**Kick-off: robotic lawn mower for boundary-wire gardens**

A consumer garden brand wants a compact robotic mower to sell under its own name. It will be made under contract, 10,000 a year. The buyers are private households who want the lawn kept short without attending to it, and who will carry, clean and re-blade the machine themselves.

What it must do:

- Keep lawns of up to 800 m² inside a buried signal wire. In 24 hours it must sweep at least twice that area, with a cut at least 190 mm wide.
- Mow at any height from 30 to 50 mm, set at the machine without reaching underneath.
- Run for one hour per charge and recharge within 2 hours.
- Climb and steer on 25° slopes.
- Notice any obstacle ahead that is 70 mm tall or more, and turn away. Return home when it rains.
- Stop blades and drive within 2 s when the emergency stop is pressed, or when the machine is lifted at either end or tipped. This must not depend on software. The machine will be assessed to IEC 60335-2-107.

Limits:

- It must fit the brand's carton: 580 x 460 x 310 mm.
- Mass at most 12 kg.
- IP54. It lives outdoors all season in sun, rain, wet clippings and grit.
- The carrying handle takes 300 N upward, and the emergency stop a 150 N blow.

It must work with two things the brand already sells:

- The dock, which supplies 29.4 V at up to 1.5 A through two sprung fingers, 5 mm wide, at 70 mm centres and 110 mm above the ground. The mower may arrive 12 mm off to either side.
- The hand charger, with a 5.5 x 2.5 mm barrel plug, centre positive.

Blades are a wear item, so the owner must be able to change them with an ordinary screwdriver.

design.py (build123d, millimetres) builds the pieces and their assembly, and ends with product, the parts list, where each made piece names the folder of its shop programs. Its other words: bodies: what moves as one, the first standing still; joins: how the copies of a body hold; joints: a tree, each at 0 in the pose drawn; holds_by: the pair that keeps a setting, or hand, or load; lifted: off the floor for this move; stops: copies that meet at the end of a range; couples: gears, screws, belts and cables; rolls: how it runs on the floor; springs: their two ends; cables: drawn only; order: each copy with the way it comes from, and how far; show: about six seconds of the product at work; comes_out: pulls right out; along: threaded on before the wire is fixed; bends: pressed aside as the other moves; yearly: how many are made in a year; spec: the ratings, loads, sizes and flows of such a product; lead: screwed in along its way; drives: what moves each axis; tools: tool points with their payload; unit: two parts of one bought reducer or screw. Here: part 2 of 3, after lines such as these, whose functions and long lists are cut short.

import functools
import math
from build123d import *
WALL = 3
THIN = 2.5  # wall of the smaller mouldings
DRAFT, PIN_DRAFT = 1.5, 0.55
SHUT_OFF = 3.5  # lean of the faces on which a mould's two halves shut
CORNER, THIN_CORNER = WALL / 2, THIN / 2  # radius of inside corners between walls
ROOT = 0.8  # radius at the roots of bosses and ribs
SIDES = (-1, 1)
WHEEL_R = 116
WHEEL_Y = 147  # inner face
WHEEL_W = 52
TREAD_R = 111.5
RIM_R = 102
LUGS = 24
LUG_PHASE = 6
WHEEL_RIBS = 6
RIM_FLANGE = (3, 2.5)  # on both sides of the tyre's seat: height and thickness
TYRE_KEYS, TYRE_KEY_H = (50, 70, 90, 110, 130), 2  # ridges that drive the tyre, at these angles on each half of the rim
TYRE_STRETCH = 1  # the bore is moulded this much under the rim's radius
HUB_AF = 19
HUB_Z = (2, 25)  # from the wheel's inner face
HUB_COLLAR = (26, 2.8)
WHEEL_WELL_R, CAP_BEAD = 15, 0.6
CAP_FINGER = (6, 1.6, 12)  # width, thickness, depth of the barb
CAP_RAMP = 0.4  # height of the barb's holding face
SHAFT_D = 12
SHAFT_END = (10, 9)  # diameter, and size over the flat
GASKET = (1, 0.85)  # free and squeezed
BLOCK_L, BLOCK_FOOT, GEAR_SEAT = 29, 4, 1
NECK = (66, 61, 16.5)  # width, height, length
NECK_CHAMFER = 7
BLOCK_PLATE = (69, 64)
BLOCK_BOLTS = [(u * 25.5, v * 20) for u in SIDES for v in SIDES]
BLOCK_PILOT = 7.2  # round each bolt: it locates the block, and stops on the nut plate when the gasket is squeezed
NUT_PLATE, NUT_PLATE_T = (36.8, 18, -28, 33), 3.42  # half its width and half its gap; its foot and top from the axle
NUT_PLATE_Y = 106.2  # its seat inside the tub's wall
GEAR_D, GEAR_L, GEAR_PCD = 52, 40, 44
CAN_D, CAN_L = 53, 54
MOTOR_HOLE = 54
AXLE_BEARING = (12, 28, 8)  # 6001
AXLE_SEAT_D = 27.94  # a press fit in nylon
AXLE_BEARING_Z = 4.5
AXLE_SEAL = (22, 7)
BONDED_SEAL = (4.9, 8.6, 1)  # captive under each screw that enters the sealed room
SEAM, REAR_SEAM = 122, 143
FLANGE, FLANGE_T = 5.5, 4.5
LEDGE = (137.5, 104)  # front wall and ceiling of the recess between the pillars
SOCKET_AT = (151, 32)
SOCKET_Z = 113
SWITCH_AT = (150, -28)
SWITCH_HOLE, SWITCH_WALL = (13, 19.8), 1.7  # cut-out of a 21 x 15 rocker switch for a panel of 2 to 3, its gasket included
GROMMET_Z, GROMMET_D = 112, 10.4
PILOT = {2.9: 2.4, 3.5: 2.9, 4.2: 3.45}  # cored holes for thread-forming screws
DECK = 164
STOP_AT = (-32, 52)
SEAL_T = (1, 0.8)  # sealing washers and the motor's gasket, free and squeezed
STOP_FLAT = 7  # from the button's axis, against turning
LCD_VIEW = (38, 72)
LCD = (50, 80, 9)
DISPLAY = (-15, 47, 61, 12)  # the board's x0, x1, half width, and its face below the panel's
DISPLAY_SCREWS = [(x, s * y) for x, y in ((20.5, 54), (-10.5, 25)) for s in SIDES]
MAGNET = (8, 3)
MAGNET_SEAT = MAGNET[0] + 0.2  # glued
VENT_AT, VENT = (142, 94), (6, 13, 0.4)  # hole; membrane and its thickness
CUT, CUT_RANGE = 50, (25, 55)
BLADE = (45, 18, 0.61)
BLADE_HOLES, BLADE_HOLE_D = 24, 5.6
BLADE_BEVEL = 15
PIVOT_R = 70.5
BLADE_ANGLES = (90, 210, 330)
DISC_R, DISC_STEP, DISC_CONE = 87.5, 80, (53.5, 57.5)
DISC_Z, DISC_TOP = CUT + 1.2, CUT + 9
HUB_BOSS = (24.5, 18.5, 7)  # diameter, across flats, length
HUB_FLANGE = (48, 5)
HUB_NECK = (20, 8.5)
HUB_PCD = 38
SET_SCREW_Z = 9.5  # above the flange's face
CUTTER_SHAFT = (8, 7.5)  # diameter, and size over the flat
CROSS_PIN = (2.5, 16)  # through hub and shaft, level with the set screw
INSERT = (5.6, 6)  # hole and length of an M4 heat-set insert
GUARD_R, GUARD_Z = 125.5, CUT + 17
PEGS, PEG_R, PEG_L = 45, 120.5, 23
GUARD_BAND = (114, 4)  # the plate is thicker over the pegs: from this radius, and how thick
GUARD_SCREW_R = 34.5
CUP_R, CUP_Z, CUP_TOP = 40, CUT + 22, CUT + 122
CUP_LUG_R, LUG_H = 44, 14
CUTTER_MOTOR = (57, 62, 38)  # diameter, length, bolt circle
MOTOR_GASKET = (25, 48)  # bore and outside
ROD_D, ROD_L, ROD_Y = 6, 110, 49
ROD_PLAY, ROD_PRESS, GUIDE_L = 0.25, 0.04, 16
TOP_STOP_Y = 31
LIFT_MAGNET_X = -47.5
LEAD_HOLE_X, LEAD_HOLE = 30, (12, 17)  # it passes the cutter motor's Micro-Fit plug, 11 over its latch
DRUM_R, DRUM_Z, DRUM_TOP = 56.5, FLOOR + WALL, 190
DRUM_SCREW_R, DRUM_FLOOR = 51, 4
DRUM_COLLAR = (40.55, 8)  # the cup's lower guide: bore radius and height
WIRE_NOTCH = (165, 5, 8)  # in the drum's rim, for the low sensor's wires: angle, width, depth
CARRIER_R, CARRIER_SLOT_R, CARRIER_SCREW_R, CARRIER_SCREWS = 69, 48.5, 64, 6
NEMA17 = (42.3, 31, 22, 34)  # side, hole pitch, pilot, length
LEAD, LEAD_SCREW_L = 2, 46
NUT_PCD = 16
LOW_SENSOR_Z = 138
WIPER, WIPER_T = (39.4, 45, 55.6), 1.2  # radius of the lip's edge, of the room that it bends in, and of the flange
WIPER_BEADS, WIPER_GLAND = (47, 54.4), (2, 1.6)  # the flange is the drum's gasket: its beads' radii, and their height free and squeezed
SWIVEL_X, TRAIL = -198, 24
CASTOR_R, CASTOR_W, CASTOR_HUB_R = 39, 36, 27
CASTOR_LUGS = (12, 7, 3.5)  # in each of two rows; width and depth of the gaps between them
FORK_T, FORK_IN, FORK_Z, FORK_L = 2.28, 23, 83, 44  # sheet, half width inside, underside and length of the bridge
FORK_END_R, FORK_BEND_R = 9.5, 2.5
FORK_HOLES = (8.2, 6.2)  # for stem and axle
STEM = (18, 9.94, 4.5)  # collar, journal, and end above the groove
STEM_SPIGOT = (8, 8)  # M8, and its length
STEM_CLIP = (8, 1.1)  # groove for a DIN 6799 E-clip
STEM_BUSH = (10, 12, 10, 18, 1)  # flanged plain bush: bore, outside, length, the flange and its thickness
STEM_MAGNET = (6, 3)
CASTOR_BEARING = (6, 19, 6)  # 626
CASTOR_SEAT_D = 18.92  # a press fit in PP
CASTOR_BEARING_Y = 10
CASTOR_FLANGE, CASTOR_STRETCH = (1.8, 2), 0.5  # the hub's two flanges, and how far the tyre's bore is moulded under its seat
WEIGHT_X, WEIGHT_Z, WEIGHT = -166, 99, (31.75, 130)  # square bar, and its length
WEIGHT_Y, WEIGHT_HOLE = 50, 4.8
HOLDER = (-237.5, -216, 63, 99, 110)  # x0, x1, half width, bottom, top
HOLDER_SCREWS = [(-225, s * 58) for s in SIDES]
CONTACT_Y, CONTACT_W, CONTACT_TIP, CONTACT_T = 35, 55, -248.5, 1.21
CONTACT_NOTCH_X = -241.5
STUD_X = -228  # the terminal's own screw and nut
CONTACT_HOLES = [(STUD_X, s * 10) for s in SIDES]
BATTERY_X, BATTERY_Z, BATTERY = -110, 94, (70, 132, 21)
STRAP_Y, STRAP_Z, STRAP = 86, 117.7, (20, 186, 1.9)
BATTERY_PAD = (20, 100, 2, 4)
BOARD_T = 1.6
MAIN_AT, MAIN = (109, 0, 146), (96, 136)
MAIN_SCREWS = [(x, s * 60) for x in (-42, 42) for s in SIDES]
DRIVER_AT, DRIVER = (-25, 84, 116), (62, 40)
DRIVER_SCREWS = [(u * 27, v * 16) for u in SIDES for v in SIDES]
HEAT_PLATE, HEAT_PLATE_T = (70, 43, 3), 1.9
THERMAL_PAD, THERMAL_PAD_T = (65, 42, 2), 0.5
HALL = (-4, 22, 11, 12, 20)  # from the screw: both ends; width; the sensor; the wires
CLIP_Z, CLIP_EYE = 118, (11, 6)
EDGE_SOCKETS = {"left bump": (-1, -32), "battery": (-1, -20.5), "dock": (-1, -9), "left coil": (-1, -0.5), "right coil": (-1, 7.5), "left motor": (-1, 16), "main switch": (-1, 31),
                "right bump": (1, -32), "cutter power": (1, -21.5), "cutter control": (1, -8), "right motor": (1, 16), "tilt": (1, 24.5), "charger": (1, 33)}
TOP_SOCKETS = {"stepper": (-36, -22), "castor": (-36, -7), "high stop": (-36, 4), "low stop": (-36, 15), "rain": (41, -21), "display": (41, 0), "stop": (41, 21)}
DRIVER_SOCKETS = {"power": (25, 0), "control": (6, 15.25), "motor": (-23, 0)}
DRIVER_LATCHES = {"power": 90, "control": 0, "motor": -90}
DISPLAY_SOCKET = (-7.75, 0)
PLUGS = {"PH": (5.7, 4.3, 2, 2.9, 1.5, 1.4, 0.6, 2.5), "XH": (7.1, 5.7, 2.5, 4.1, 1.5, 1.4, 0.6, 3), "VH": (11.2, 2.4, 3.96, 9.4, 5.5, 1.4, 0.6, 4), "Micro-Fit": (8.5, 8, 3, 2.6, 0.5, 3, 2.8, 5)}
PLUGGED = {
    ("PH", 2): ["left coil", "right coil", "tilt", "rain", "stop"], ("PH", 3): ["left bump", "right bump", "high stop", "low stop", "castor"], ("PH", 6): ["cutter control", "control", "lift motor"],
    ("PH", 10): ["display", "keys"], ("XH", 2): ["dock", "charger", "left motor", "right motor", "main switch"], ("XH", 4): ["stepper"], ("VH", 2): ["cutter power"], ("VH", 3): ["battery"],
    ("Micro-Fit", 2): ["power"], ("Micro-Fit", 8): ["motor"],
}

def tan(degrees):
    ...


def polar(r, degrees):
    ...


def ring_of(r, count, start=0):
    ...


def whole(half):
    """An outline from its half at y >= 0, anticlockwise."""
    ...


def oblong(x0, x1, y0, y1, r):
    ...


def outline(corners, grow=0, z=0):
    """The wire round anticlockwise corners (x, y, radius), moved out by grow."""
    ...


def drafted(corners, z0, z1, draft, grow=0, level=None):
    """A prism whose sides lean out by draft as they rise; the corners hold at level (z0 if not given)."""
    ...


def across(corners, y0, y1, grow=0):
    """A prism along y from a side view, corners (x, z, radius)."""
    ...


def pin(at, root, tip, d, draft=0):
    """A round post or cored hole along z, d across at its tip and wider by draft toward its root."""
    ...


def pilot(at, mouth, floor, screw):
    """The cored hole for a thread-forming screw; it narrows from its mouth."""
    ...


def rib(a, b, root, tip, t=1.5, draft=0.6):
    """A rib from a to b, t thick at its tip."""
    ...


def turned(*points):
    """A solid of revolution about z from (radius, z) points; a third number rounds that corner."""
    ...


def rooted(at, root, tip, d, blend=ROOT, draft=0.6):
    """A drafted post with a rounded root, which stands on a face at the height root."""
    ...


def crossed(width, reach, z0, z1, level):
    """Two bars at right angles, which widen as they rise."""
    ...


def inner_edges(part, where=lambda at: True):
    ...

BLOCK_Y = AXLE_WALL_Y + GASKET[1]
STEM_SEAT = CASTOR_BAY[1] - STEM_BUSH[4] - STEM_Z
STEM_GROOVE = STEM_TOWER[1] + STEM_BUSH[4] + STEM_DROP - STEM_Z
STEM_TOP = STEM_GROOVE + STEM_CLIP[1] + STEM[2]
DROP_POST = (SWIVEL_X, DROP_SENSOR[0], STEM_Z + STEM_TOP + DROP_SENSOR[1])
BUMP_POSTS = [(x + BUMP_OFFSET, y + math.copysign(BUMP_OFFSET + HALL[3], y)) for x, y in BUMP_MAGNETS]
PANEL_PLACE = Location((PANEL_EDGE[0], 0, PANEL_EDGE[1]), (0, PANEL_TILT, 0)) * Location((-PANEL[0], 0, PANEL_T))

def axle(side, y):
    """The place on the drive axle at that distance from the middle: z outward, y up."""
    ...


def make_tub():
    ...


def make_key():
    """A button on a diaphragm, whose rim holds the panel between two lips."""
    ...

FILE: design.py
def make_contact_holder():
    x0, x1, half, low, top = HOLDER
    depth, rise = low - top, SEAM - FLANGE_T - top
    plan = oblong(x0, x1, -half, half, 3)
    screws = [(x, s * CONTACT_Y + y) for s in SIDES for x, y in CONTACT_HOLES]
    with BuildPart() as holder:
        add(drafted(plan, depth, 0, -1))
        add(drafted(oblong(x0, x1, -half, half, THIN + CORNER), depth - 1, -THIN, -1, -THIN, depth), mode=Mode.SUBTRACT)
        fillet(inner_edges(holder.part), ROOT)
        add([rooted(at, -THIN, depth + 0.5, 6.1) for at in screws] + [pin((x0 + 5, 0), 0, depth, 13, -1)])
        add([rooted(at, root, tip, 7.4) for at in HOLDER_SCREWS for root, tip in ((0, rise), (-THIN, -7))])
        add([pilot(at, 0, depth + 2, 2.9) for at in screws] + [pilot(at, rise, -4.5, 3.5) for at in HOLDER_SCREWS], mode=Mode.SUBTRACT)
        add([pin((x0 + 5, 0), 1, depth + 2, 8, 1), *[pin((STUD_X, s * CONTACT_Y), 0, -THIN, 6.4) for s in SIDES]], mode=Mode.SUBTRACT)
    return holder.part


def contact_outline():
    """Corners (x, y, radius) of a charging contact, about its own middle line. The notch faces the other contact."""
    half, back, (tail, neck), chamfer = CONTACT_W / 2, HOLDER[0] + 3, (-222, 15), 9.5
    outer = [(tail, neck), (back, neck), (back, half), (CONTACT_TIP + chamfer, half), (CONTACT_TIP, half - chamfer)]
    inner = [(CONTACT_TIP, chamfer - half), (CONTACT_NOTCH_X, chamfer - half + CONTACT_TIP - CONTACT_NOTCH_X), (CONTACT_NOTCH_X, -neck), (tail, -neck)]
    return [(x, y, 0.8) for x, y in outer + inner]


def make_contact():
    with BuildPart() as contact:
        extrude(Face(outline(contact_outline())), CONTACT_T, dir=(0, 0, 1))
        add([pin(at, 0, CONTACT_T, 3.3) for at in (*CONTACT_HOLES, (STUD_X, 0))], mode=Mode.SUBTRACT)
    return contact.part


def flat_plate(length, width, r, thickness, holes=(), d=0):
    with BuildPart() as plate:
        with BuildSketch():
            RectangleRounded(length, width, r)
            for at in holes:
                with Locations(at):
                    Circle(d / 2, mode=Mode.SUBTRACT)
        extrude(amount=thickness)
    return plate.part


def make_battery_strap():
    return flat_plate(*STRAP[:2], 4, STRAP[2], [(0, s * STRAP_Y) for s in SIDES], 4)


def make_nose_weight():
    side, length = WEIGHT
    with BuildPart() as weight:
        Box(side, length, side, align=(Align.CENTER, Align.CENTER, Align.MIN))
        with Locations(*[(0, s * WEIGHT_Y, side) for s in SIDES]):
            Hole(WEIGHT_HOLE / 2)
    return weight.part


def make_battery_pad():
    return flat_plate(*BATTERY_PAD)


def make_heat_plate():
    return flat_plate(*HEAT_PLATE, HEAT_PLATE_T, DRIVER_SCREWS, 3.2)


def make_thermal_pad():
    return flat_plate(*THERMAL_PAD, THERMAL_PAD_T, DRIVER_SCREWS, 3.2)


def make_main_board():
    return flat_plate(*MAIN, 3, BOARD_T, MAIN_SCREWS, 4)


def make_driver_board():
    return flat_plate(*DRIVER, 2, BOARD_T, DRIVER_SCREWS, 3.2)


def make_display_board():
    with BuildPart() as board:
        extrude(Face(outline(oblong(*DISPLAY[:2], -DISPLAY[2], DISPLAY[2], 5))), BOARD_T, dir=(0, 0, 1))
        add([pin(at, 0, BOARD_T, 3.2) for at in DISPLAY_SCREWS], mode=Mode.SUBTRACT)
    return board.part


def make_hall_board():
    with BuildPart() as board:
        extrude(Face(outline(oblong(*HALL[:2], -HALL[2] / 2, HALL[2] / 2, 2))), BOARD_T, dir=(0, 0, 1))
        add(pin((0, 0), 0, BOARD_T, 3.2), mode=Mode.SUBTRACT)
    return board.part


def neck_outline(r=3):
    w, h, c = NECK[0] / 2, NECK[1] / 2, NECK_CHAMFER
    return whole([(w, h - c, r), (w - c, h, r), (c - w, h, r), (-w, h - c, r)])


def block_body(inset=0):
    r = max(3, inset + CORNER)
    plate = oblong(-BLOCK_PLATE[0] / 2, BLOCK_PLATE[0] / 2, -BLOCK_PLATE[1] / 2, BLOCK_PLATE[1] / 2, r)
    neck = drafted(neck_outline(r), BLOCK_FOOT * inset / THIN if inset else -2, NECK[2] + inset + 1, 0.6, -inset, NECK[2])
    return neck.fuse(drafted(plate, NECK[2] + inset, BLOCK_L + inset, 0.6, -inset, BLOCK_L))


def make_axle_block():
    r, w = AXLE_SEAT_D / 2, AXLE_BEARING[2]  # seat of two 6001 bearings
    shoulder, seal, seal_floor = AXLE_BEARING_Z + 2 * w, AXLE_SEAL[0] / 2, BLOCK_L - AXLE_SEAL[1] - 0.3
    with BuildPart() as block:
        add(block_body())
        add(block_body(THIN), mode=Mode.SUBTRACT)
        add(turned((0, 2), (r + 3.3, 2), (r + 3, shoulder + 1.5), (seal + 3.2, shoulder + 4), (seal + 3, BLOCK_L), (0, BLOCK_L)))
        fillet(inner_edges(block.part, lambda at: at.Z < NECK[2] / 2), THIN_CORNER)
        add([rib(polar(r, a), polar(NECK[a % 180 // 90] / 2 - 1.5, a), 2, shoulder - 3, 2) for a in (0, 90, 180, 270)])
        fillet(inner_edges(block.part), ROOT)
        add([rib((x, -NECK[1] / 2 - 0.8), (x, -NECK[1] / 2 + 1), NECK[2] + 0.5, 0, 4) for x in (-23.5, 23.5)])
        split(bisect_by=Plane.XY.rotated((DRAFT, 0, 0)), keep=Keep.TOP)  # the foot leans as the tub's wall does
        add(turned((0, -2), (GEAR_D / 2 + 0.2, -2), (GEAR_D / 2 + 0.2, GEAR_SEAT), (r + 0.5, GEAR_SEAT), (r, GEAR_SEAT + 0.5), (r, shoulder), (seal - 0.5, shoulder), (seal - 0.5, seal_floor),
                   (seal, seal_floor), (seal, BLOCK_L - 0.6), (seal + 0.3, BLOCK_L), (0, BLOCK_L)), mode=Mode.SUBTRACT)
        add([pin((u, v), 1, NUT_PLATE_Y + v * tan(PIN_DRAFT) - BLOCK_Y, BLOCK_PILOT, PIN_DRAFT) for u, v in BLOCK_BOLTS])
        chamfer(block.edges().filter_by(GeomType.CIRCLE).filter_by(lambda edge: edge.center().Z < -WALL), 0.3)
        for at in BLOCK_BOLTS + ring_of(GEAR_PCD / 2, 4, 67.5):  # each screw's hole, and a flat seat for its seal
            add([pin(at, -6, BLOCK_FOOT, 4.5), pin(at, BLOCK_FOOT + THIN_CORNER, BLOCK_FOOT, BONDED_SEAL[1] + 0.3, SHUT_OFF)], mode=Mode.SUBTRACT)
    return block.part


def make_block_gasket():
    with BuildPart() as gasket:
        extrude(Face(outline(neck_outline())), GASKET[0], dir=(0, 0, 1))
        add([pin((0, 0), 0, GASKET[0], MOTOR_HOLE), *[pin(at, 0, GASKET[0], BLOCK_PILOT + 0.2) for at in BLOCK_BOLTS]], mode=Mode.SUBTRACT)
    return gasket.part


def nut_plate_outline():
    """Corners (x, y, radius) of a horseshoe round the gearbox."""
    (half, gap, foot, top), r = NUT_PLATE, MOTOR_HOLE / 2
    slant = r * math.sqrt(2)
    side = [(r, r, r - 1), (r, r - slant, r - 1), (gap, gap - slant, 2), (gap, foot, 2), (half, foot, 3), (half, top, 3)]
    return side + [(-x, y, radius) for x, y, radius in reversed(side)]


def make_nut_plate():
    with BuildPart() as plate:
        extrude(Face(outline(nut_plate_outline())), NUT_PLATE_T, dir=(0, 0, 1))
        add([pin(at, 0, NUT_PLATE_T, 4) for at in BLOCK_BOLTS], mode=Mode.SUBTRACT)  # M4
    return plate.part


def hexagon(across_flats, r=0):
    return [(*at, r) for at in ring_of(across_flats / math.sqrt(3), 6)]


def tyre_keys(r):
    """Ridges from flange to flange on a rim of radius r. They lie where the mould's two jaws can leave them."""
    ridge = [(r - 1, -TYRE_KEY_H - 1, 0), (r + TYRE_KEY_H, 0, 0.6), (r - 1, TYRE_KEY_H + 1, 0)]
    return [drafted(ridge, 1, WHEEL_W - 2, 0).rotate(Axis.Z, s * a) for a in TYRE_KEYS for s in SIDES]


def make_wheel():
    face, web = WHEEL_W - 1, HUB_Z[1]
    rim, lip, thick, barb = RIM_R - face * tan(0.6), RIM_R + RIM_FLANGE[0], RIM_FLANGE[1], face - CAP_FINGER[2]
    with BuildPart() as wheel:
        add(turned((RIM_R - WALL, 0), (lip, 0), (lip, thick - 0.2), (RIM_R, thick), (RIM_R, face - thick), (lip, face - thick + 0.2), (lip, face), (rim - 8, face), (rim - 14, face - 5), (48, face - 5), (36, face),
                   (WHEEL_WELL_R, face), (WHEEL_WELL_R - CAP_BEAD, face - 1.5), (WHEEL_WELL_R - CAP_BEAD, barb), (WHEEL_WELL_R, barb - CAP_RAMP),
                   (WHEEL_WELL_R - 0.25, web + WALL), (0, web + WALL), (0, web), (WHEEL_WELL_R + 2.4, web), (WHEEL_WELL_R + 2.8, face - WALL), (35.4, face - WALL), (47.4, face - 8), (rim - 12.9, face - 8), (rim - 6.9, face - WALL), (rim - WALL, face - WALL)))
        add(drafted(hexagon(HUB_AF + 6.4, 3), HUB_Z[0] + 3, web + 1, 0.6))
        for a in range(0, 360, 360 // WHEEL_RIBS):
            side = [(13, 8, 0), (40, 22, 0), (RIM_R - 1.5, 8, 0), (RIM_R - 1.5, face - 1.5, 0), (rim - 7.5, face - 1.5, 0), (rim - 13.5, face - 6.5, 0), (47.7, face - 6.5, 0), (35.7, face - 1.5, 0), (WHEEL_WELL_R + 1, face - 1.5, 0), (WHEEL_WELL_R + 1, web + 1, 0), (13, web + 1, 0)]
            add(rib((10, 0), (RIM_R, 0), face, 8, 1.6).intersect(across(side, -5, 5)).solid().rotate(Axis.Z, a))
        add(tyre_keys(RIM_R))
        add([drafted(hexagon(HUB_AF + 0.1, 0.5), 0, web, -0.5, 0, web), pin((0, 0), web, web + WALL, 5.5)], mode=Mode.SUBTRACT)
    return wheel.part


def make_tyre():
    lug = [(TREAD_R - 1, -5.2, 0), (WHEEL_R + 0.2, -3.6, 1), (WHEEL_R + 0.2, 3.6, 1), (TREAD_R - 1, 5.2, 0)]
    bore, (high, thick) = RIM_R - TYRE_STRETCH, RIM_FLANGE
    with BuildPart() as tyre:
        for row in (0, 1):  # two rows of lugs, half a pitch apart
            with BuildSketch(Plane.XY.offset(row * WHEEL_W / 2)):
                Circle(TREAD_R)
                with PolarLocations(0, LUGS, (1 - row) * 180 / LUGS):
                    add(Face(outline(lug)))
                Circle(WHEEL_R, mode=Mode.INTERSECT)
            extrude(amount=WHEEL_W / 2)
        add(turned((0, 0), (bore + high, 0), (bore + high, thick), (bore, thick), (bore, WHEEL_W - 1 - thick), (bore + high, WHEEL_W - 1 - thick), (bore + high, WHEEL_W), (0, WHEEL_W)), mode=Mode.SUBTRACT)
        add(tyre_keys(bore), mode=Mode.SUBTRACT)
    return tyre.part


def flatted(d, over_flat, z0, z1):
    """A round with one flat, which faces +x."""
    return pin((0, 0), z0, z1, d).cut(Solid.make_box(d, d, z1 - z0, Plane((over_flat - d / 2, -d / 2, z0)))).solid()


def make_wheel_hub():
    length = HUB_Z[1] - HUB_Z[0]
    with BuildPart() as hub:
        Cylinder(HUB_COLLAR[0] / 2, HUB_COLLAR[1], align=(Align.CENTER, Align.CENTER, Align.MIN))
        extrude(Face(outline(hexagon(HUB_AF, 1))), length, dir=(0, 0, 1))
        add(flatted(SHAFT_END[0] + 0.1, SHAFT_END[1] + 0.1, 0, length), mode=Mode.SUBTRACT)
    return hub.part


CAP_R = WHEEL_WELL_R - CAP_BEAD - 0.05


def make_wheel_cap():
    (width, thick, barb), r, flange = CAP_FINGER, CAP_R, WHEEL_WELL_R + 5
    tip = -barb - 3.5
    with BuildPart() as cap:
        add(turned((r, 0), (r, -barb), (r + CAP_BEAD, -barb - CAP_RAMP), (r - 0.4, tip), (r - thick + 0.15, tip), (r - thick, 0)))
        add(crossed(width, flange, tip - 1, 1, -barb).rotate(Axis.Z, 45), mode=Mode.INTERSECT)  # four fingers
        add(turned((0, 1), (flange, 1), (flange, 0), (r, 0), (r, -2), (r - thick - 0.2, -2), (r - thick - 0.3, -0.8), (0, -0.8)))
        with Locations((-flange, 0, 0)):  # a notch for a screwdriver
            Box(5, 6, 4, mode=Mode.SUBTRACT)
    return cap.part


def make_gearbox():
    with BuildPart() as gearbox:
        add(turned((0, -GEAR_L), (GEAR_D / 2, -GEAR_L), (GEAR_D / 2, -0.5), (GEAR_D / 2 - 0.5, 0), (13.9, 0), (13.9, AXLE_BEARING_Z - GEAR_SEAT), (11, AXLE_BEARING_Z - GEAR_SEAT), (11, 2), (SHAFT_D / 2 + 0.03, 2), (SHAFT_D / 2 + 0.03, -18), (0, -18)))
        add([pin(at, 0, -10, 4) for at in ring_of(GEAR_PCD / 2, 4, 67.5)], mode=Mode.SUBTRACT)
    return gearbox.part


def make_drive_motor():
    r, end = CAN_D / 2, -GEAR_L - CAN_L
    with BuildPart() as motor:
        add(turned((0, end - 2), (8, end - 2), (9, end), (r - 1, end), (r, end + 1), (r, end + 5), (r - 0.4, end + 5.4), (r, end + 5.8), (r, -GEAR_L - 5.8), (r - 0.4, -GEAR_L - 5.4), (r, -GEAR_L - 5), (r, -GEAR_L), (0, -GEAR_L)))
        add(pin((0, 17), end + 1, end - 2, 9))  # the leads' bush
    return motor.part


SHAFT_SHOULDER = WHEEL_Y + HUB_Z[0] - BLOCK_Y - GEAR_SEAT
SHAFT_TIP = SHAFT_SHOULDER + HUB_Z[1] - HUB_Z[0] - 0.5


def make_drive_shaft():
    with BuildPart() as shaft:
        add(turned((0, -17.9), (SHAFT_D / 2, -17.9), (SHAFT_D / 2, SHAFT_SHOULDER - 0.6), (SHAFT_D / 2 - 0.2, SHAFT_SHOULDER), (0, SHAFT_SHOULDER)))
        add(flatted(*SHAFT_END, SHAFT_SHOULDER, SHAFT_TIP))
        chamfer(shaft.faces().sort_by(Axis.Z)[-1].edges(), 0.5)
        add(pin((0, 0), SHAFT_TIP, SHAFT_TIP - 15, 5), mode=Mode.SUBTRACT)
    return shaft.part


def make_shaft_seal():
    r, out, w = SHAFT_D / 2 - 0.3, AXLE_SEAL[0] / 2 + 0.12, AXLE_SEAL[1]  # lips and rubber jacket as they are sold, before fitting
    with BuildPart() as seal:
        add(turned((out - 0.3, 0), (out, 0.7), (out, w), (r + 1.5, w), (r, w - 0.3), (r, w - 0.7), (r + 1.5, w - 2), (r, 2), (r + 1.6, 0.4), (r + 2.5, 0.8), (r + 2.1, w - 2), (out - 1.4, w - 2), (out - 1.4, 0)))
    return seal.part


def make_disc():
    top, ring = DISC_TOP - DISC_Z, WALL
    under = top - WALL
    pivots = [polar(PIVOT_R, a) for a in BLADE_ANGLES]
    with BuildPart() as disc:
        add(turned((0, under), (39, under), (43, under - 0.6), (DISC_CONE[0], under - 0.6, CORNER), (DISC_CONE[1], 0), (DISC_STEP, 0), (DISC_STEP + 0.6, 1.5, ROOT), (DISC_R, 1.5), (DISC_R, 4.2), (DISC_STEP - 1, 4.2),
                   (DISC_STEP - 2, ring, CORNER), (DISC_CONE[1] + 1.3, ring, CORNER), (DISC_CONE[0] + 0.8, top), (0, top)))
        add([pin(at, 1, 9, 2 * INSERT[0], 1) for at in pivots] + [rib(polar(DISC_CONE[0] + 1.5, a), polar(PIVOT_R - 3.5, a), ring - 0.2, top - 1, 2) for a in BLADE_ANGLES])
        fillet(inner_edges(disc.part), ROOT)
        add([pin(at, -1, INSERT[1] + 1.2, INSERT[0]) for at in pivots], mode=Mode.SUBTRACT)
        with BuildSketch(Plane.XY.offset(under - 1)):
            Circle(HUB_BOSS[0] / 2 + 0.1)
            Rectangle(HUB_BOSS[1] + 0.2, 30, mode=Mode.INTERSECT)
            with PolarLocations(HUB_PCD / 2, 3, BLADE_ANGLES[0]):
                Circle(1.7)
        extrude(amount=WALL + 1, mode=Mode.SUBTRACT)
        add([pin(polar(HUB_PCD / 2, a), under - 1, under + 1, 9.5) for a in BLADE_ANGLES], mode=Mode.SUBTRACT)
    return disc.part


def make_blade_insert():
    hole, length = INSERT
    with BuildPart() as insert:  # its knurl, 6.3 across, melts into the boss and is drawn at its root
        add(turned((2, 0), (hole / 2 + 0.04, 0), (hole / 2 + 0.04, 1 - length), (hole / 2 - 0.1, -length), (2, -length)))
    return insert.part


def cross_hole(z):
    return Solid.make_cylinder(CROSS_PIN[0] / 2, 2 * HUB_NECK[0], Plane((0, -HUB_NECK[0], z), z_dir=(0, 1, 0)))


def make_cross_pin():
    d, length = CROSS_PIN
    r = d / 2
    with BuildPart() as spring_pin:
        add(turned((r - 0.5, 0), (r - 0.2, 0), (r, -0.5), (r, 0.5 - length), (r - 0.2, -length), (r - 0.5, -length)))
        with Locations((0, -r, -length / 2)):
            Box(0.3, d, length, mode=Mode.SUBTRACT)
    return spring_pin.part


def make_cutter_hub():
    (boss, flats, drop), (flange, t), (neck, rise), bore = HUB_BOSS, HUB_FLANGE, HUB_NECK, CUTTER_SHAFT[0] / 2 + 0.01
    with BuildPart() as hub:
        add(turned((bore, -drop), (boss / 2 - 0.5, -drop), (boss / 2, 0.5 - drop), (boss / 2, 0), (flange / 2, 0), (flange / 2, t), (neck / 2, t), (neck / 2, t + rise - 0.5), (neck / 2 - 0.5, t + rise), (bore + 0.4, t + rise), (bore, t + rise - 0.4)))
        with BuildSketch(), GridLocations(flats + 6, 0, 2, 1):
            Rectangle(6, boss)
        extrude(amount=-drop, mode=Mode.SUBTRACT)
        with Locations(*[(*polar(HUB_PCD / 2, a), t) for a in BLADE_ANGLES]):
            Hole(1.5)
        with BuildSketch(Plane.YZ), Locations((0, SET_SCREW_Z)):
            Circle(2)
        extrude(amount=neck / 2, mode=Mode.SUBTRACT)
        add(cross_hole(SET_SCREW_Z), mode=Mode.SUBTRACT)
    return hub.part


def make_blade():
    length, width, t = BLADE
    run = t / tan(BLADE_BEVEL)
    with BuildPart() as blade:
        with BuildSketch(Plane.YZ):
            Polygon((-width / 2, 0), (width / 2, 0), (width / 2 - run, t), (run - width / 2, t), align=None)
        extrude(amount=length / 2, both=True)
        with GridLocations(BLADE_HOLES, 0, 2, 1):
            Cylinder(BLADE_HOLE_D / 2, 4 * t, mode=Mode.SUBTRACT)
    return blade.part


def guard_profile():
    """(radius, z) round the guard's section: its underside outward, then its top back."""
    hat, (band, thick) = CUP_Z - GUARD_Z, GUARD_BAND
    return [(26, hat - THIN), (39, hat - THIN), (43, 0), (GUARD_R, 0), (GUARD_R + 0.1, 6), (GUARD_R - 2, 6), (GUARD_R - 2.1, thick), (band, thick), (band - 3, THIN),
            (44.4, THIN), (42, hat - 0.8), (41.9, hat + 2), (CUP_R + 0.5, hat + 2), (CUP_R + 0.2, hat), (26, hat)]


def make_guard():
    with BuildPart() as peg:
        with BuildSketch(Plane.XZ) as section:
            Polygon((0, -PEG_L), (2.7, -PEG_L), (3.6, 0), (4.8, 0), (4.8, 1), (0, 1), align=None)
            fillet(section.vertices().sort_by_distance((3.6, 0))[0], 1)
        revolve(axis=Axis.Z)
    with BuildPart() as guard:
        add(turned(*guard_profile()))
        add([rib(polar(41.5, a), polar(GUARD_R - 1, a), 2, 4.8) for a in range(4, 360, 40)])
        with PolarLocations(PEG_R, PEGS):
            add(peg.part)
        with PolarLocations(PEG_R, PEGS):
            add(pin((0, 0), GUARD_BAND[1], -PEG_L, 2.6, PIN_DRAFT), mode=Mode.SUBTRACT)
        add([pin(at, 0, CUP_Z - GUARD_Z, 4) for at in ring_of(GUARD_SCREW_R, 4)], mode=Mode.SUBTRACT)
    return guard.part


def lug(r0, r1, angle, root, tip, width=7.6):
    """A round-ended lug from radius r0 to r1, drafted from its root."""
    return drafted(oblong(r0, r1, -width / 2, width / 2, width / 2 - 0.6), *sorted((root, tip)), math.copysign(0.6, root - tip), level=tip).rotate(Axis.Z, angle)


def rod_hole(at, mouth, floor, guide, play=ROD_PLAY):
    """A cored hole that guides a rod over the length guide at its floor, and leads it in from its mouth."""
    start, d = floor + math.copysign(guide, mouth - floor), ROD_D + play
    return [pin(at, start, floor, d), pin(at, mouth, start, d, math.degrees(math.atan(0.3 / abs(mouth - start))))]


def lead_hole():
    """The opening for the cutter motor's lead and its plug."""
    length, width = LEAD_HOLE
    return drafted(oblong(LEAD_HOLE_X - length / 2, LEAD_HOLE_X + length / 2, -width / 2, width / 2, 2), 0, WALL, 0)


def make_cup():
    height = CUP_TOP - CUP_Z
    top = CUP_R + height * tan(0.55)
    with BuildPart() as cup:
        add(turned((0, 0), (CUP_R - 1, 0), (CUP_R, 1), (top, height), (0, height)))
        add([lug(CUP_R - 3, CUP_LUG_R + 3.8, a, height, height - LUG_H) for a in (0, 120, 240)])
        with BuildPart(mode=Mode.SUBTRACT):
            add(turned((0, WALL), (CUP_R - THIN, WALL, THIN_CORNER), (top - THIN, height), (0, height)))
            add([lug(GUARD_SCREW_R - 3.8, CUP_R + 3, a, 0, 14) for a in range(0, 360, 90)], mode=Mode.SUBTRACT)
        fillet(inner_edges(cup.part), ROOT)
        add([pilot(at, 0, 11.5, 3.5) for at in ring_of(GUARD_SCREW_R, 4)] + [pilot(at, height, height - 11.5, 3.5) for at in ring_of(CUP_LUG_R, 3)], mode=Mode.SUBTRACT)
        add([pin((0, 0), 0, WALL, 25.2), pin((0, 0), WALL - SEAL_T[1], WALL, MOTOR_GASKET[1] + 0.8), *[pin(at, 0, WALL, 4.5) for at in ring_of(CUTTER_MOTOR[2] / 2, 4, 45)]], mode=Mode.SUBTRACT)
    return cup.part


def make_motor_gasket():
    with BuildPart() as gasket:
        add(tube(*MOTOR_GASKET, SEAL_T[0]))
        add([pin(at, 0, SEAL_T[0], 4.3) for at in ring_of(CUTTER_MOTOR[2] / 2, 4, 45)], mode=Mode.SUBTRACT)
    return gasket.part


def make_cup_cap():
    mouth = CUP_R + (CUP_TOP - CUP_Z) * tan(0.55) - THIN - 0.4
    rods = [(0, s * ROD_Y) for s in SIDES]
    with BuildPart() as cap:
        with BuildSketch():
            Circle(CUP_R + 1)
            with PolarLocations(CUP_LUG_R - 3, 3):
                SlotOverall(15, 9)
            SlotOverall(2 * ROD_Y + 14, 14, rotation=90)
            with Locations((LIFT_MAGNET_X + 5, 0)):
                SlotOverall(23, 13)
            for a in (90, 180, 270):  # the motor's warm air rises through these
                SlotArc(CenterArc((0, 0), 21, a - 18, 36), 11, mode=Mode.SUBTRACT)
        extrude(amount=WALL)
        add([pin((0, s * TOP_STOP_Y), WALL, DRUM_TOP - CUP_TOP - (CUT_RANGE[1] - CUT), 4, 1) for s in SIDES])  # they meet the carrier at the highest cut
        add(turned((mouth - 2, 0), (mouth, 0), (mouth, -2), (mouth - 0.6, -3), (mouth - 2, -3)))
        add([pin(at, 0, -GUIDE_L, ROD_D + 5.4, 0.6) for at in rods] + [pin((0, 0), 0, -6, 14, 1)] + [pin(at, 0, -6, 6, 1) for at in ring_of(NUT_PCD / 2, 4, 45)])
        add([rib(polar(NUT_PCD / 2 + 2, a), polar(mouth - 1, a), 0, -2.8, 2) for a in range(45, 360, 90)])
        half = (ROD_D + ROD_PLAY) / 2
        slot = oblong(-half, half, ROD_Y - half - 0.5, ROD_Y + half + 0.5, 3)  # it takes up the error in the rods' pitch
        holes = rod_hole(rods[0], -GUIDE_L, WALL, 9) + [drafted(slot, WALL - 9, WALL, 0), drafted(slot, -GUIDE_L, WALL - 9, -1.7, level=WALL - 9)]
        holes += [pin(at, 0, WALL, 4) for at in ring_of(CUP_LUG_R, 3)] + [pin(at, -6, WALL, PILOT[2.9], PIN_DRAFT) for at in ring_of(NUT_PCD / 2, 4, 45)]
        add(holes + [pin((0, 0), -6, WALL, 10.4), pin((LIFT_MAGNET_X, 0), 0, WALL, MAGNET_SEAT), lead_hole()], mode=Mode.SUBTRACT)
    return cap.part


def wire_notch():
    (angle, width, depth), height = WIRE_NOTCH, DRUM_TOP - DRUM_Z
    return drafted(oblong(DRUM_R, DRUM_R + 6, -width / 2, width / 2, 0), height - depth, height + 1, SHUT_OFF).rotate(Axis.Z, angle)

def make_drum():
    height, post = DRUM_TOP - DRUM_Z, LOW_SENSOR_Z - DRUM_Z
    top, squeezed, (bore, collar) = DRUM_R + height * tan(1), WIPER_GLAND[1], DRUM_COLLAR
    rods, sensor = [(0, s * ROD_Y) for s in SIDES], (LIFT_MAGNET_X, -HALL[3])
    with BuildPart() as drum:
        add(turned((0, 0), (DRUM_R + THIN - 0.6, 0), (DRUM_R + THIN, 0.6), (top + THIN, height), (0, height)))
        add([lug(DRUM_R, CARRIER_SCREW_R + 3.8, 30 + 360 * k / CARRIER_SCREWS, height, height - LUG_H) for k in range(CARRIER_SCREWS)])
        add(turned((0, collar), (bore + 2.8, collar), (bore + 2.9, DRUM_FLOOR, THIN_CORNER), (DRUM_R, DRUM_FLOOR, THIN_CORNER), (top, height), (0, height)), mode=Mode.SUBTRACT)
        add([pin(at, 2, 14, 7.4, 0.6) for at in ring_of(DRUM_SCREW_R, 4, 45)] + [pin(sensor, 2, post, 6.2, 0.6)])
        stop = CUP_TOP - LUG_H - (CUT - CUT_RANGE[0]) - DRUM_Z  # the cup's lugs land on three ribs
        add([rib(polar(CUP_R + 3, a), polar(DRUM_R + 1.4, a), 2, stop, 1.4, 0.55) for a in (0, 120, 240)])
        fillet(inner_edges(drum.part), ROOT)
        add([rooted(at, DRUM_FLOOR, 12.6, ROD_D + 4.4) for at in rods])
        add(turned((0, 0), (WIPER[2] + 0.6, 0), (WIPER[2] + 0.6, squeezed), (bore, squeezed), (bore, THIN), (bore + 0.05, collar - 1), (bore + 0.8, collar), (0, collar)), mode=Mode.SUBTRACT)
        holes = [pilot(at, squeezed, 11.5, 3.5) for at in ring_of(DRUM_SCREW_R, 4, 45)] + [pilot(at, height, height - 11.5, 3.5) for at in ring_of(CARRIER_SCREW_R, CARRIER_SCREWS, 30)]
        holes += [hole for at in rods for hole in rod_hole(at, 12.6, DRUM_FLOOR, 6, -ROD_PRESS)]
        add(holes + [wire_notch(), pilot(sensor, post, post - 23, 2.9), pin(sensor, 0, post - 26, 2.6, PIN_DRAFT)], mode=Mode.SUBTRACT)
    return drum.part


def make_carrier():
    mouth = DRUM_R + (DRUM_TOP - DRUM_Z) * tan(1) - 0.7
    half, high = NEMA17[0] / 2 + 0.6, WALL + 8
    pocket = oblong(-half, half, -half, half, 2)
    rods, sensor = [(0, s * ROD_Y) for s in SIDES], (LIFT_MAGNET_X, -HALL[3])
    with BuildPart() as carrier:
        Cylinder(CARRIER_R, WALL, align=(Align.CENTER, Align.CENTER, Align.MIN))
        add(turned((mouth - 1.8, 0), (mouth, 0), (mouth, -1.8), (mouth - 0.6, -2.6), (mouth - 1.8, -2.6)))
        add([turned((r - 1, WALL), (r + 1, WALL), (r + 0.85, high), (r - 0.85, high)) for r in (39, 58)])
        add(drafted(pocket, WALL, high, -0.8, 2))
        add([rib(polar(half / max(abs(v) for v in polar(1, a)) + 1, a), polar(58, a), WALL, high - 1) for a in range(30, 360, 30)])
        add([pin(at, WALL, high, ROD_D + 4.4, 0.8) for at in rods] + [pin(sensor, WALL, high, 6.2, 0.8), pin(sensor, 0, -1.5, 6.2)])
        add(drafted(pocket, WALL, high + 1, 0.8), mode=Mode.SUBTRACT)
        with BuildSketch():
            for a in range(15, 360, 30):
                if a != 195:
                    SlotArc(CenterArc((0, 0), CARRIER_SLOT_R, a - 2, 4), 8)
            Circle(NEMA17[2] / 2 + 0.1)  # NEMA 17 face
            with GridLocations(NEMA17[1], NEMA17[1], 2, 2):
                Circle(1.7)
            with PolarLocations(CARRIER_SCREW_R, CARRIER_SCREWS, 30):
                Circle(2)
        extrude(amount=WALL, mode=Mode.SUBTRACT)
        add([hole for at in rods for hole in rod_hole(at, 0, high - 2.5, 6)] + [pilot(sensor, -1.5, high - 2, 2.9), lead_hole()], mode=Mode.SUBTRACT)
    return carrier.part


def tube(bore, outside, length):
    with BuildPart() as sleeve:
        with BuildSketch():
            Circle(outside / 2)
            Circle(bore / 2, mode=Mode.SUBTRACT)
        extrude(amount=length)
    return sleeve.part


def make_wiper():
    """A lip that hangs from a flat flange and sweeps the cup; it bends, and the drum's collar carries the cup."""
    (lip, room, outer), t = WIPER, WIPER_T
    beads = [(r + dr, z) for r in WIPER_BEADS[::-1] for dr, z in ((0.8, t), (0.3, WIPER_GLAND[0]), (-0.3, WIPER_GLAND[0]), (-0.8, t))]
    with BuildPart() as wiper:
        add(turned((lip, -2.2), (lip, -2.9), (lip + 0.6, -3.2), (room - 0.1, 0), (outer, 0), (outer, t), *beads, (room - 0.4, t)))
        add([pin(at, 0, t, 3.9) for at in ring_of(DRUM_SCREW_R, 4, 45)], mode=Mode.SUBTRACT)
    return wiper.part


def make_cutter_motor():
    d, length, pcd = CUTTER_MOTOR
    r, bore = d / 2, CUTTER_SHAFT[0] / 2 + 0.03
    with BuildPart() as motor:
        add(turned((bore, -2), (12.5, -2), (12.5, 0), (r - 0.5, 0), (r, 0.5), (r, 10), (r - 0.5, 10), (r - 0.5, length - 14), (r, length - 14), (r, length - 1.5), (r - 1.5, length), (0, length), (0, length - 6), (bore, length - 6),
                   (bore, length - 14), (14.5, length - 14), (14.5, 11), (bore, 11)))
        add([pin(at, 0, 8, 4) for at in ring_of(pcd / 2, 4, 45)], mode=Mode.SUBTRACT)
    return motor.part


CUTTER_TIP = DISC_TOP - HUB_BOSS[2] + 0.3 - CUP_Z - WALL


def make_cutter_rotor():
    length, seat = CUTTER_MOTOR[1], DISC_TOP + SET_SCREW_Z - CUP_Z - WALL
    with BuildPart() as rotor:
        add(pin((0, 0), CUTTER_TIP, length - 6.1, CUTTER_SHAFT[0]))
        chamfer(rotor.faces().sort_by(Axis.Z)[0].edges(), 0.6)
        add(pin((0, 0), 11.1, length - 14.1, 28))
        with Locations((CUTTER_SHAFT[1] - CUTTER_SHAFT[0] / 2 + 1, 0, seat)):
            Box(2, 8, 6, mode=Mode.SUBTRACT)
        add(cross_hole(seat), mode=Mode.SUBTRACT)
    return rotor.part


def make_lift_motor():
    side, pitch, pilot, length = NEMA17
    with BuildPart() as motor:
        Box(side, side, length, align=(Align.CENTER, Align.CENTER, Align.MIN))
        chamfer(motor.edges().filter_by(Axis.Z), 4.5)
        add(pin((0, 0), 0, -2, pilot))
        with Locations((0, -side / 2 - 3, length - 6)):
            Box(16, 6, 7)  # socket for the leads' plug
            with Locations((0, -3)):
                Box(12.5, 8, 3.1, mode=Mode.SUBTRACT)
        add([pin((0, 0), -2, 20, 8.06), *[pin((u * pitch / 2, v * pitch / 2), 0, 4.5, 3) for u in SIDES for v in SIDES]], mode=Mode.SUBTRACT)
    return motor.part


def make_lift_screw():
    with BuildPart() as screw:
        add(pin((0, 0), -LEAD_SCREW_L, 19.9, 8))
        chamfer(screw.faces().sort_by(Axis.Z)[0].edges(), 0.8)
    return screw.part


def make_lift_nut():
    with BuildPart() as nut:
        add(turned((4.05, -10), (5.1, -10), (5.1, 0), (11, 0), (11, 3.5), (5.1, 3.5), (5.1, 5), (4.05, 5)))
        add([pin(at, 0, 3.5, 3.5) for at in ring_of(NUT_PCD / 2, 4, 45)], mode=Mode.SUBTRACT)
    return nut.part


def make_guide_rod():
    with BuildPart() as rod:
        add(pin((0, 0), 0, ROD_L, ROD_D))
        chamfer(rod.edges().filter_by(GeomType.CIRCLE), 0.6)
    return rod.part


FORK_DROP = FORK_Z - CASTOR_R


def fork_leg():
    """Corners (x, depth under the bridge, radius) of a leg, from the end of its bend."""
    half, start = FORK_L / 2, FORK_BEND_R + 3
    top = Vector(-half, start)
    to_axle = Vector(TRAIL, FORK_DROP) - top
    slope = math.atan2(to_axle.Y, to_axle.X) + math.asin(FORK_END_R / to_axle.length)
    bottom, back = FORK_DROP + FORK_END_R, TRAIL + FORK_END_R
    return [(half, FORK_BEND_R, 0), (half, start, 2), (back, FORK_DROP - 8, 6), (back, bottom, FORK_END_R - 0.1), (-half + (bottom - start) / math.tan(slope), bottom, FORK_END_R), (-half, start, 2), (-half, FORK_BEND_R, 0)]


def make_fork():
    out = FORK_IN + FORK_T
    with BuildPart() as fork:
        with BuildSketch(Plane.YZ), Locations((0, -40)):
            RectangleRounded(2 * out, 80 + 2 * FORK_T, FORK_BEND_R + FORK_T)
            RectangleRounded(2 * FORK_IN, 80, FORK_BEND_R, mode=Mode.SUBTRACT)
        extrude(amount=50, both=True)
        add(across([(FORK_L / 2, 5, 0), (-FORK_L / 2, 5, 0), *[(x, -z, r) for x, z, r in fork_leg()[-2:0:-1]]], -30, 30), mode=Mode.INTERSECT)
        add([pin((0, 0), -1, 5, FORK_HOLES[0]), Solid.make_cylinder(FORK_HOLES[1] / 2, 60, Plane((TRAIL, -30, -FORK_DROP), z_dir=(0, 1, 0)))], mode=Mode.SUBTRACT)
    return fork.part


def make_stem():
    (collar, journal, _), (thread, spigot), (root, width), top = STEM, STEM_SPIGOT, STEM_CLIP, STEM_TOP
    r, m = journal / 2, thread / 2
    with BuildPart() as stem:
        add(turned((0, -spigot), (m - 0.8, -spigot), (m, 0.8 - spigot), (m, -2), (m - 0.8, -2), (m - 0.8, 0), (collar / 2, 0), (collar / 2, STEM_SEAT), (r, STEM_SEAT),
                   (r, STEM_GROOVE), (root / 2, STEM_GROOVE), (root / 2, STEM_GROOVE + width), (r, STEM_GROOVE + width), (r, top - 0.5), (r - 0.5, top), (0, top)))
        add(pin((0, 0), top, top - STEM_MAGNET[1], STEM_MAGNET[0] + 0.2), mode=Mode.SUBTRACT)  # the magnet is glued in, north pole up: it faces the back of its sensor
    return stem.part


def make_stem_bush():
    bore, outside, length, flange, t = STEM_BUSH
    with BuildPart() as bush:
        add(turned((bore / 2 + 0.4, t), (flange / 2, t), (flange / 2, 0), (outside / 2, 0), (outside / 2, t + 0.8 - length), (outside / 2 - 0.3, t - length), (bore / 2, t - length), (bore / 2, t - 0.4)))
    return bush.part


def make_castor_hub():
    half, r, grip = CASTOR_BEARING_Y + CASTOR_BEARING[2], CASTOR_HUB_R, CASTOR_SEAT_D / 2
    high, thick = CASTOR_FLANGE
    side = [(8, 0), (8.25, CASTOR_BEARING_Y), (grip, CASTOR_BEARING_Y), (grip, CASTOR_BEARING_Y + 2.6), (grip + 0.06, half - 0.4), (grip + 0.4, half), (12, half), (12.2, 1.5), (r - 2.7, 1.5), (r - 2.4, half),
            (r + high, half), (r + high, half - thick + 0.1), (r, half - thick), (r, 0)]
    with BuildPart() as hub:
        add(turned(*side, *[(x, -z) for x, z in side[-2:0:-1]]))
        add([rib(polar(11, a), polar(r - 1.5, a), 0, s * (half - 3)) for a in range(0, 360, 60) for s in SIDES])
    return hub.part


def make_castor_tyre():
    half, bore = CASTOR_W / 2, CASTOR_HUB_R - CASTOR_STRETCH
    rebate, seat = bore + CASTOR_FLANGE[0], CASTOR_BEARING_Y + CASTOR_BEARING[2] - CASTOR_FLANGE[1]
    with BuildPart() as tyre:
        with BuildSketch(Plane.XZ) as section:
            with BuildLine():
                Polyline((CASTOR_R - 5.5, half), (rebate, half), (rebate, seat), (bore, seat), (bore, -seat), (rebate, -seat), (rebate, -half), (CASTOR_R - 5.5, -half))
                ThreePointArc((CASTOR_R - 5.5, -half), (CASTOR_R, 0), (CASTOR_R - 5.5, half))
            make_face()
            fillet(section.vertices().group_by(Axis.X)[-1], 2.5)
        revolve(axis=Axis.Z)
        count, width, depth = CASTOR_LUGS  # the rows lie half a pitch apart, so that it rolls evenly
        gap = oblong(CASTOR_R - depth, CASTOR_R + 2, -width / 2, width / 2, 1)
        add([drafted(gap, *sorted((0, s * half)), 0).rotate(Axis.Z, (k + s / 4) * 360 / count) for k in range(count) for s in SIDES], mode=Mode.SUBTRACT)
    return tyre.part


def make_castor_spacer():
    length = FORK_IN - CASTOR_BEARING_Y - CASTOR_BEARING[2]
    with BuildPart() as spacer:
        add(turned((3.1, 0), (5, 0), (5, 0.6), (CASTOR_HUB_R - 1.2, 0.6), (CASTOR_HUB_R - 1.2, 2), (10.1, 2.6, 1), (10, length), (8, length), (7.9, 2.6, 1), (5.6, 2.6, 1), (5.5, length), (3.1, length)))
    return spacer.part


def cross_screw(d, length, head, high, point=0.5, shoulder=None):
    """A pan-head screw with a cross recess; shoulder: (diameter, length) under the head."""
    shank = [(d / 2, -shoulder[1]), (shoulder[0] / 2, -shoulder[1]), (shoulder[0] / 2, 0)] if shoulder else [(d / 2, 0)]
    with BuildPart() as screw:
        add(turned((0, -length), (d / 2 - point / 2, -length), (d / 2, point - length), *shank, (head / 2, 0), (head / 2, high), (0, high)))
        fillet(screw.faces().sort_by(Axis.Z)[-1].edges(), 0.42 * high)
        with BuildSketch(Plane.XY.offset(high)):
            Rectangle(0.55 * head, 0.12 * head)
            Rectangle(0.12 * head, 0.55 * head)
        extrude(amount=-0.55 * high, mode=Mode.SUBTRACT)
    return screw.part


def make_tapping_screw(d, length):
    return cross_screw(d, length, 1.9 * d, 0.83 * d, 0.8 * d)


def make_pan_screw(d, length):
    return cross_screw(d, length, *{3: (5.6, 2.4), 4: (8, 3.1), 5: (9.5, 3.7)}[d])


def make_blade_screw():
    return cross_screw(4, 7.2, 8.5, 2.2, shoulder=(BLADE_HOLE_D - 0.2, DISC_Z - CUT))


def make_cap_screw(length):
    with BuildPart() as screw:
        add(turned((0, -length), (1.55, -length), (2, 0.5 - length), (2, 0), (3.5, 0), (3.5, 3.6), (3.15, 4), (0, 4)))
        extrude(Face(outline(hexagon(3), z=4)), 2.2, dir=(0, 0, -1), mode=Mode.SUBTRACT)
    return screw.part


def make_set_screw():
    with BuildPart() as screw:
        add(turned((0, -6), (1.55, -6), (2, -5.5), (2, 0), (0, 0)))
        extrude(Face(outline(hexagon(2))), 2, dir=(0, 0, -1), mode=Mode.SUBTRACT)
    return screw.part


def make_nut(d, across_flats, high, collar=0):
    with BuildPart() as nut:
        extrude(Face(outline(hexagon(across_flats))), high, dir=(0, 0, 1))
        r = across_flats / 2
        add(turned((0, 0), (r - 0.05, 0), (1.2 * r, 0.12 * r), (1.2 * r, high - 0.12 * r), (r - 0.05, high), (0, high)), mode=Mode.INTERSECT)
        if collar:
            add(pin((0, 0), high, high + collar, 0.8 * across_flats, 20))
        if d:
            add(pin((0, 0), 0, high + collar, d), mode=Mode.SUBTRACT)
    return nut.part


def make_axle_bolt():
    with BuildPart() as bolt:
        add(make_nut(0, 10, 4))
        add(turned((0, -60), (2.4, -60), (3, -59.4), (3, 0), (0, 0)))
    return bolt.part


def make_bearing_rings(size, land):
    """Outer and inner ring of a sealed ball bearing; land is the inner ring's outside."""
    bore, outside, w = size
    with BuildPart() as outer:
        r, seal = outside / 2, outside / 2 - 0.2 * (outside - bore) / 2
        add(turned((land / 2 + 0.05, 0.3), (seal, 0.3), (seal, 0), (r, 0), (r, w), (seal, w), (seal, w - 0.3), (land / 2 + 0.05, w - 0.3)))
    return outer.part, tube(bore, land, w)


def make_e_clip():
    with BuildPart() as clip:
        with BuildSketch():
            Circle(8)
            Circle(4, mode=Mode.SUBTRACT)
            Polygon((0, -3.2), (9, -3.6), (9, 3.6), (0, 3.2), align=None, mode=Mode.SUBTRACT)
        extrude(amount=1)
    return clip.part


def make_magnet(d, high):
    with BuildPart() as magnet:
        add(pin((0, 0), 0, high, d))
        chamfer(magnet.edges().filter_by(GeomType.CIRCLE), 0.2)
    return magnet.part


def make_battery():
    length, width, high = BATTERY
    with BuildPart() as pack:
        with BuildSketch(Plane.YZ), Locations((0, high / 2)):
            RectangleRounded(width, high, 8)
        extrude(amount=length / 2, both=True)
        chamfer(pack.faces().filter_by(Axis.X).edges(), 1.5)
    return pack.part


def make_coil():
    with BuildPart() as coil:
        add(turned((0, 0), (7, 0), (7, -2.5), (6.4, -2.5), (6.4, -12.5), (7, -12.5), (7, -15), (0, -15)))
    return coil.part


def make_vent():
    with BuildPart() as vent:
        Cylinder(VENT[1] / 2, VENT[2], align=(Align.CENTER, Align.CENTER, Align.MIN))
    return vent.part


def make_plug(family, ways):
    """A crimp housing with its keying rib or latch."""
    _, width, pitch, thick, rim, wall, latch, length = PLUGS[family]
    rows = 2 if family == "Micro-Fit" and ways > 2 else 1
    width, thick = width + pitch * (ways / rows - 2), thick * rows
    with BuildPart() as plug:
        Box(width + rim, thick + wall, length, align=(Align.CENTER, Align.CENTER, Align.MIN))
        chamfer(plug.faces().sort_by(Axis.Z)[-1].edges(), 0.3)
        Box(width, thick, 1, align=(Align.CENTER, Align.CENTER, Align.MAX))  # only the start of the nose
        if family == "VH":
            with GridLocations(pitch, 0, ways, 1):  # ways for the header's posts
                Box(1.6, thick, 1, align=(Align.CENTER, Align.CENTER, Align.MAX), mode=Mode.SUBTRACT)
        with Locations((0, (thick + wall) / 2, 0)):
            Box((width + rim) / 3, 2 * latch, length - 0.6, align=(Align.CENTER, Align.CENTER, Align.MIN))
    return plug.part


def make_grommet():
    with BuildPart() as grommet:
        add(turned((0.9, -4.6), (3.8, -4.6), (4.8, -WALL - 0.1), (4.2, -WALL - 0.1), (4.2, 0.1), (GROMMET_D / 2, 0.1), (4.6, 1.6), (0.9, 1.6)))
    return grommet.part


def make_ring_terminal(bore, rise):
    with BuildPart() as terminal:
        with BuildSketch():
            Circle(bore / 2 + 1.4)
            with Locations((4, 0)):
                Rectangle(8, 3)
            Circle(bore / 2, mode=Mode.SUBTRACT)
        extrude(amount=0.6)
        with Locations(Location((9, 0, rise), (0, 90, 0))):
            Cylinder(1.6, 5)
    return terminal.part


def make_socket():
    with BuildPart() as socket:
        add(turned((0, -14), (6, -14), (6, 0), (6.9, 0), (6.9, 2), (3.15, 2), (3.15, -8), (1.2, -8), (1.2, 0), (0, 0)))
        with Locations((0, 0, -16), (0, -4, -16)):
            Box(2.2, 0.4, 4.5)
    return socket.part


def make_switch_housing():
    with BuildPart() as housing:
        with BuildSketch():
            RectangleRounded(21, 15, 1)
        extrude(amount=2)
        with Locations((0, 0, -6.25)):
            Box(18.9, 12.7, 12.5)
        with BuildSketch(Plane.XZ):  # snap wedges
            Polygon((9.4, -SWITCH_WALL - SEAL_T[1]), (SWITCH_HOLE[1] / 2 + 0.6, -SWITCH_WALL - SEAL_T[1] - 0.1), (9.4, -10), align=None)
            mirror(about=Plane.YZ)
        extrude(amount=3, both=True)
        with Locations((0, 0, 0)):
            Box(16.9, 11.3, 9, mode=Mode.SUBTRACT)
        with Locations(Location((0, 0, 1), (90, 0, 0))):
            Cylinder(0.65, 12.2, mode=Mode.SUBTRACT)
        with Locations((0, 0, -16.25), (7, 0, -16.25)):
            Box(0.8, 4.8, 7.5)
    return housing.part


def make_switch_seal():
    with BuildPart() as seal:
        with BuildSketch():
            RectangleRounded(21.6, 15.6, 1)
            Rectangle(18.9, 12.7, mode=Mode.SUBTRACT)
        extrude(amount=SEAL_T[0])
    return seal.part


def make_switch_rocker():
    with BuildPart() as rocker:
        with BuildSketch(Plane.XZ), Locations((0, 1)):
            Circle(8.3)
            Polygon((0, 1.3), (8.3, 1.3), (8.3, -3.4), (-8.3, -0.6), (-8.3, 4.3), align=None, mode=Mode.INTERSECT)
        extrude(amount=5.5, both=True)
        with Locations(Location((0, 0, 1), (90, 0, 0))):
            Cylinder(0.6, 12.1)
    return rocker.part


def make_stop_body():
    with BuildPart() as body:
        add(turned((0, -26), (8, -26), (8, 0), (11, 0), (11, 2), (10, 3), (6.2, 3), (6.2, -8), (0, -8)))
        with Locations((STOP_FLAT + 1, 0, -13)):
            Box(2, 12, 26, mode=Mode.SUBTRACT)
        with Locations((0, 0, -29)), GridLocations(7, 7, 2, 2):
            Box(2.8, 0.5, 6)
    return body.part


def make_stop_head():
    with BuildPart() as head:
        add(turned((0, -3), (6.15, -3), (6.15, 7.2), (14, 7.2), (14, 14), (9, 14), (8, 13.3), (0, 13.3)))
        fillet(head.edges().filter_by(GeomType.CIRCLE).group_by(SortBy.RADIUS)[-1], 2)
    return head.part


def make_lcd():
    with BuildPart() as lcd:
        Box(*LCD, align=(Align.CENTER, Align.CENTER, Align.MIN))
        with Locations((0, 0, LCD[2])):
            Box(LCD_VIEW[0] + 2, LCD_VIEW[1] + 2, 1, mode=Mode.SUBTRACT)
    return lcd.part


def make_tilt_switch():
    with BuildPart() as switch:
        add(flat_plate(18, 14, 2, 1.5, [(0, 0)], 3.2))
        with Locations((13, 0, 6)):
            Box(14, 14, 12)
    return switch.part


def make_cable_clip():
    with BuildPart() as clip:
        with BuildSketch(Plane.YZ):
            with Locations(CLIP_EYE):
                Circle(6)
            with Locations((3.5, 1)):
                Rectangle(15, 2)
            with Locations(CLIP_EYE):
                Circle(5, mode=Mode.SUBTRACT)
        extrude(amount=5, both=True)
        add(pin((0, 0), 0, 2, 4), mode=Mode.SUBTRACT)
    return clip.part


DOWN = Location((0, 0, 0), (180, 0, 0))
ON_SIDE = Location((0, 0, 0), (-90, 0, 0))  # z along +y
WHEEL_PLACES = [axle(s, WHEEL_Y) * Location((0, 0, 0), (0, 0, s * LUG_PHASE)) for s in SIDES]
BLOCK_PLACES = [axle(s, BLOCK_Y) for s in SIDES]
GEAR_PLACES = [axle(s, BLOCK_Y + GEAR_SEAT) for s in SIDES]
AXLE_BEARING_PLACES = [axle(s, BLOCK_Y + AXLE_BEARING_Z + k * AXLE_BEARING[2]) for s in SIDES for k in (0, 1)]
CASTOR_PLACE = Location((SWIVEL_X + TRAIL, 0, CASTOR_R)) * ON_SIDE
CASTOR_BEARING_PLACES = [CASTOR_PLACE * Location((0, 0, z)) for z in (-CASTOR_BEARING_Y - CASTOR_BEARING[2], CASTOR_BEARING_Y)]
PIVOTS = [polar(PIVOT_R, a) for a in BLADE_ANGLES]
HALL_PLACES = [
    Location((LIFT_MAGNET_X, -HALL[3], LOW_SENSOR_Z), (0, 0, 90)),
    Location((LIFT_MAGNET_X, -HALL[3], DRUM_TOP - 1.5), (0, 0, 90)) * DOWN,
    *[Location((x, y, DECK - WALL - 4 - BOARD_T), (0, 0, -math.copysign(90, y))) for x, y in BUMP_POSTS],
    Location(DROP_POST, (0, 0, 90)),
]
HALL_SCREW_PLACES = [place * (DOWN if k in (2, 3) else Location((0, 0, BOARD_T))) for k, place in enumerate(HALL_PLACES)]
CONTACT_TOP = HOLDER[4] + CONTACT_T
CONTACT_SCREWS = [(x, s * (CONTACT_Y + y)) for s in SIDES for x, y in CONTACT_HOLES]
STUDS = [(STUD_X, s * CONTACT_Y) for s in SIDES]
DISPLAY_PLACE = PANEL_PLACE * Location((0, 0, -DISPLAY[3] - BOARD_T))
STOP_PLACE = PANEL_PLACE * Location((*STOP_AT, SEAL_T[1]))
SWITCH_PLACE = Location((*SWITCH_AT, LEDGE[1] - SEAL_T[1]), (0, 0, 90)) * DOWN
SOCKET_PLACE = Location((*SOCKET_AT, SOCKET_Z), (0, 0, 180)) * DOWN
BOLT_SEATS = [place * Location((*at, BLOCK_FOOT)) for place in BLOCK_PLACES for at in BLOCK_BOLTS]
GEAR_SCREW_SEATS = [place * Location((*at, BLOCK_FOOT)) for place in BLOCK_PLACES for at in ring_of(GEAR_PCD / 2, 4, 67.5)]


def up(points, z):
    return [Location((*at, z)) for at in points]


def down(points, z):
    return [Location((*at, z)) * DOWN for at in points]


def along(place, z):
    return place * Location((0, 0, z))


def plug_kind(socket):
    return next(kind for kind, sockets in PLUGGED.items() if socket in sockets)


def plug_place(socket):
    """The mouth of a socket: z points out of it, and x runs along its pins."""
    high = PLUGS[plug_kind(socket)[0]][0]
    if socket in EDGE_SOCKETS:
        side, x = EDGE_SOCKETS[socket]
        return Location(MAIN_AT) * Plane((x, side * MAIN[1] / 2, BOARD_T + high / 2), (-side, 0, 0), (0, side, 0)).location
    if socket in TOP_SOCKETS:
        return Location(MAIN_AT) * Location((*TOP_SOCKETS[socket], BOARD_T + high), (0, 0, 90))
    if socket in DRIVER_SOCKETS:
        return Location(DRIVER_AT) * Location((*DRIVER_SOCKETS[socket], BOARD_T + high), (0, 0, DRIVER_LATCHES[socket]))
    if socket == "keys":
        return DISPLAY_PLACE * Location((*DISPLAY_SOCKET, -high), (180, 0, 90))
    return Location((0, -NEMA17[0] / 2 - 6, DRUM_TOP + WALL + NEMA17[3] - 6), (90, 0, 0))


if __name__ == "__main__":
    screw_42, screw_35, screw_29 = make_tapping_screw(4.2, 13), make_tapping_screw(3.5, 13), make_tapping_screw(2.9, 9.5)
    screw_m3, short_35, bonded_seal = make_pan_screw(3, 6), make_tapping_screw(3.5, 9.5), tube(*BONDED_SEAL)
    hall_board, magnet, key = make_hall_board(), make_magnet(*MAGNET), make_key()
    axle_outer, axle_inner = make_bearing_rings(AXLE_BEARING, 17.1)
    castor_outer, castor_inner = make_bearing_rings(CASTOR_BEARING, 10.2)

    def copies(piece, places):
        return [place * piece for place in places]

    def plugs(*kind):
        return copies(make_plug(*kind), [plug_place(socket) for socket in PLUGGED[kind]])

    assembly = Compound(children=[
        make_tub(),  # Tub-1
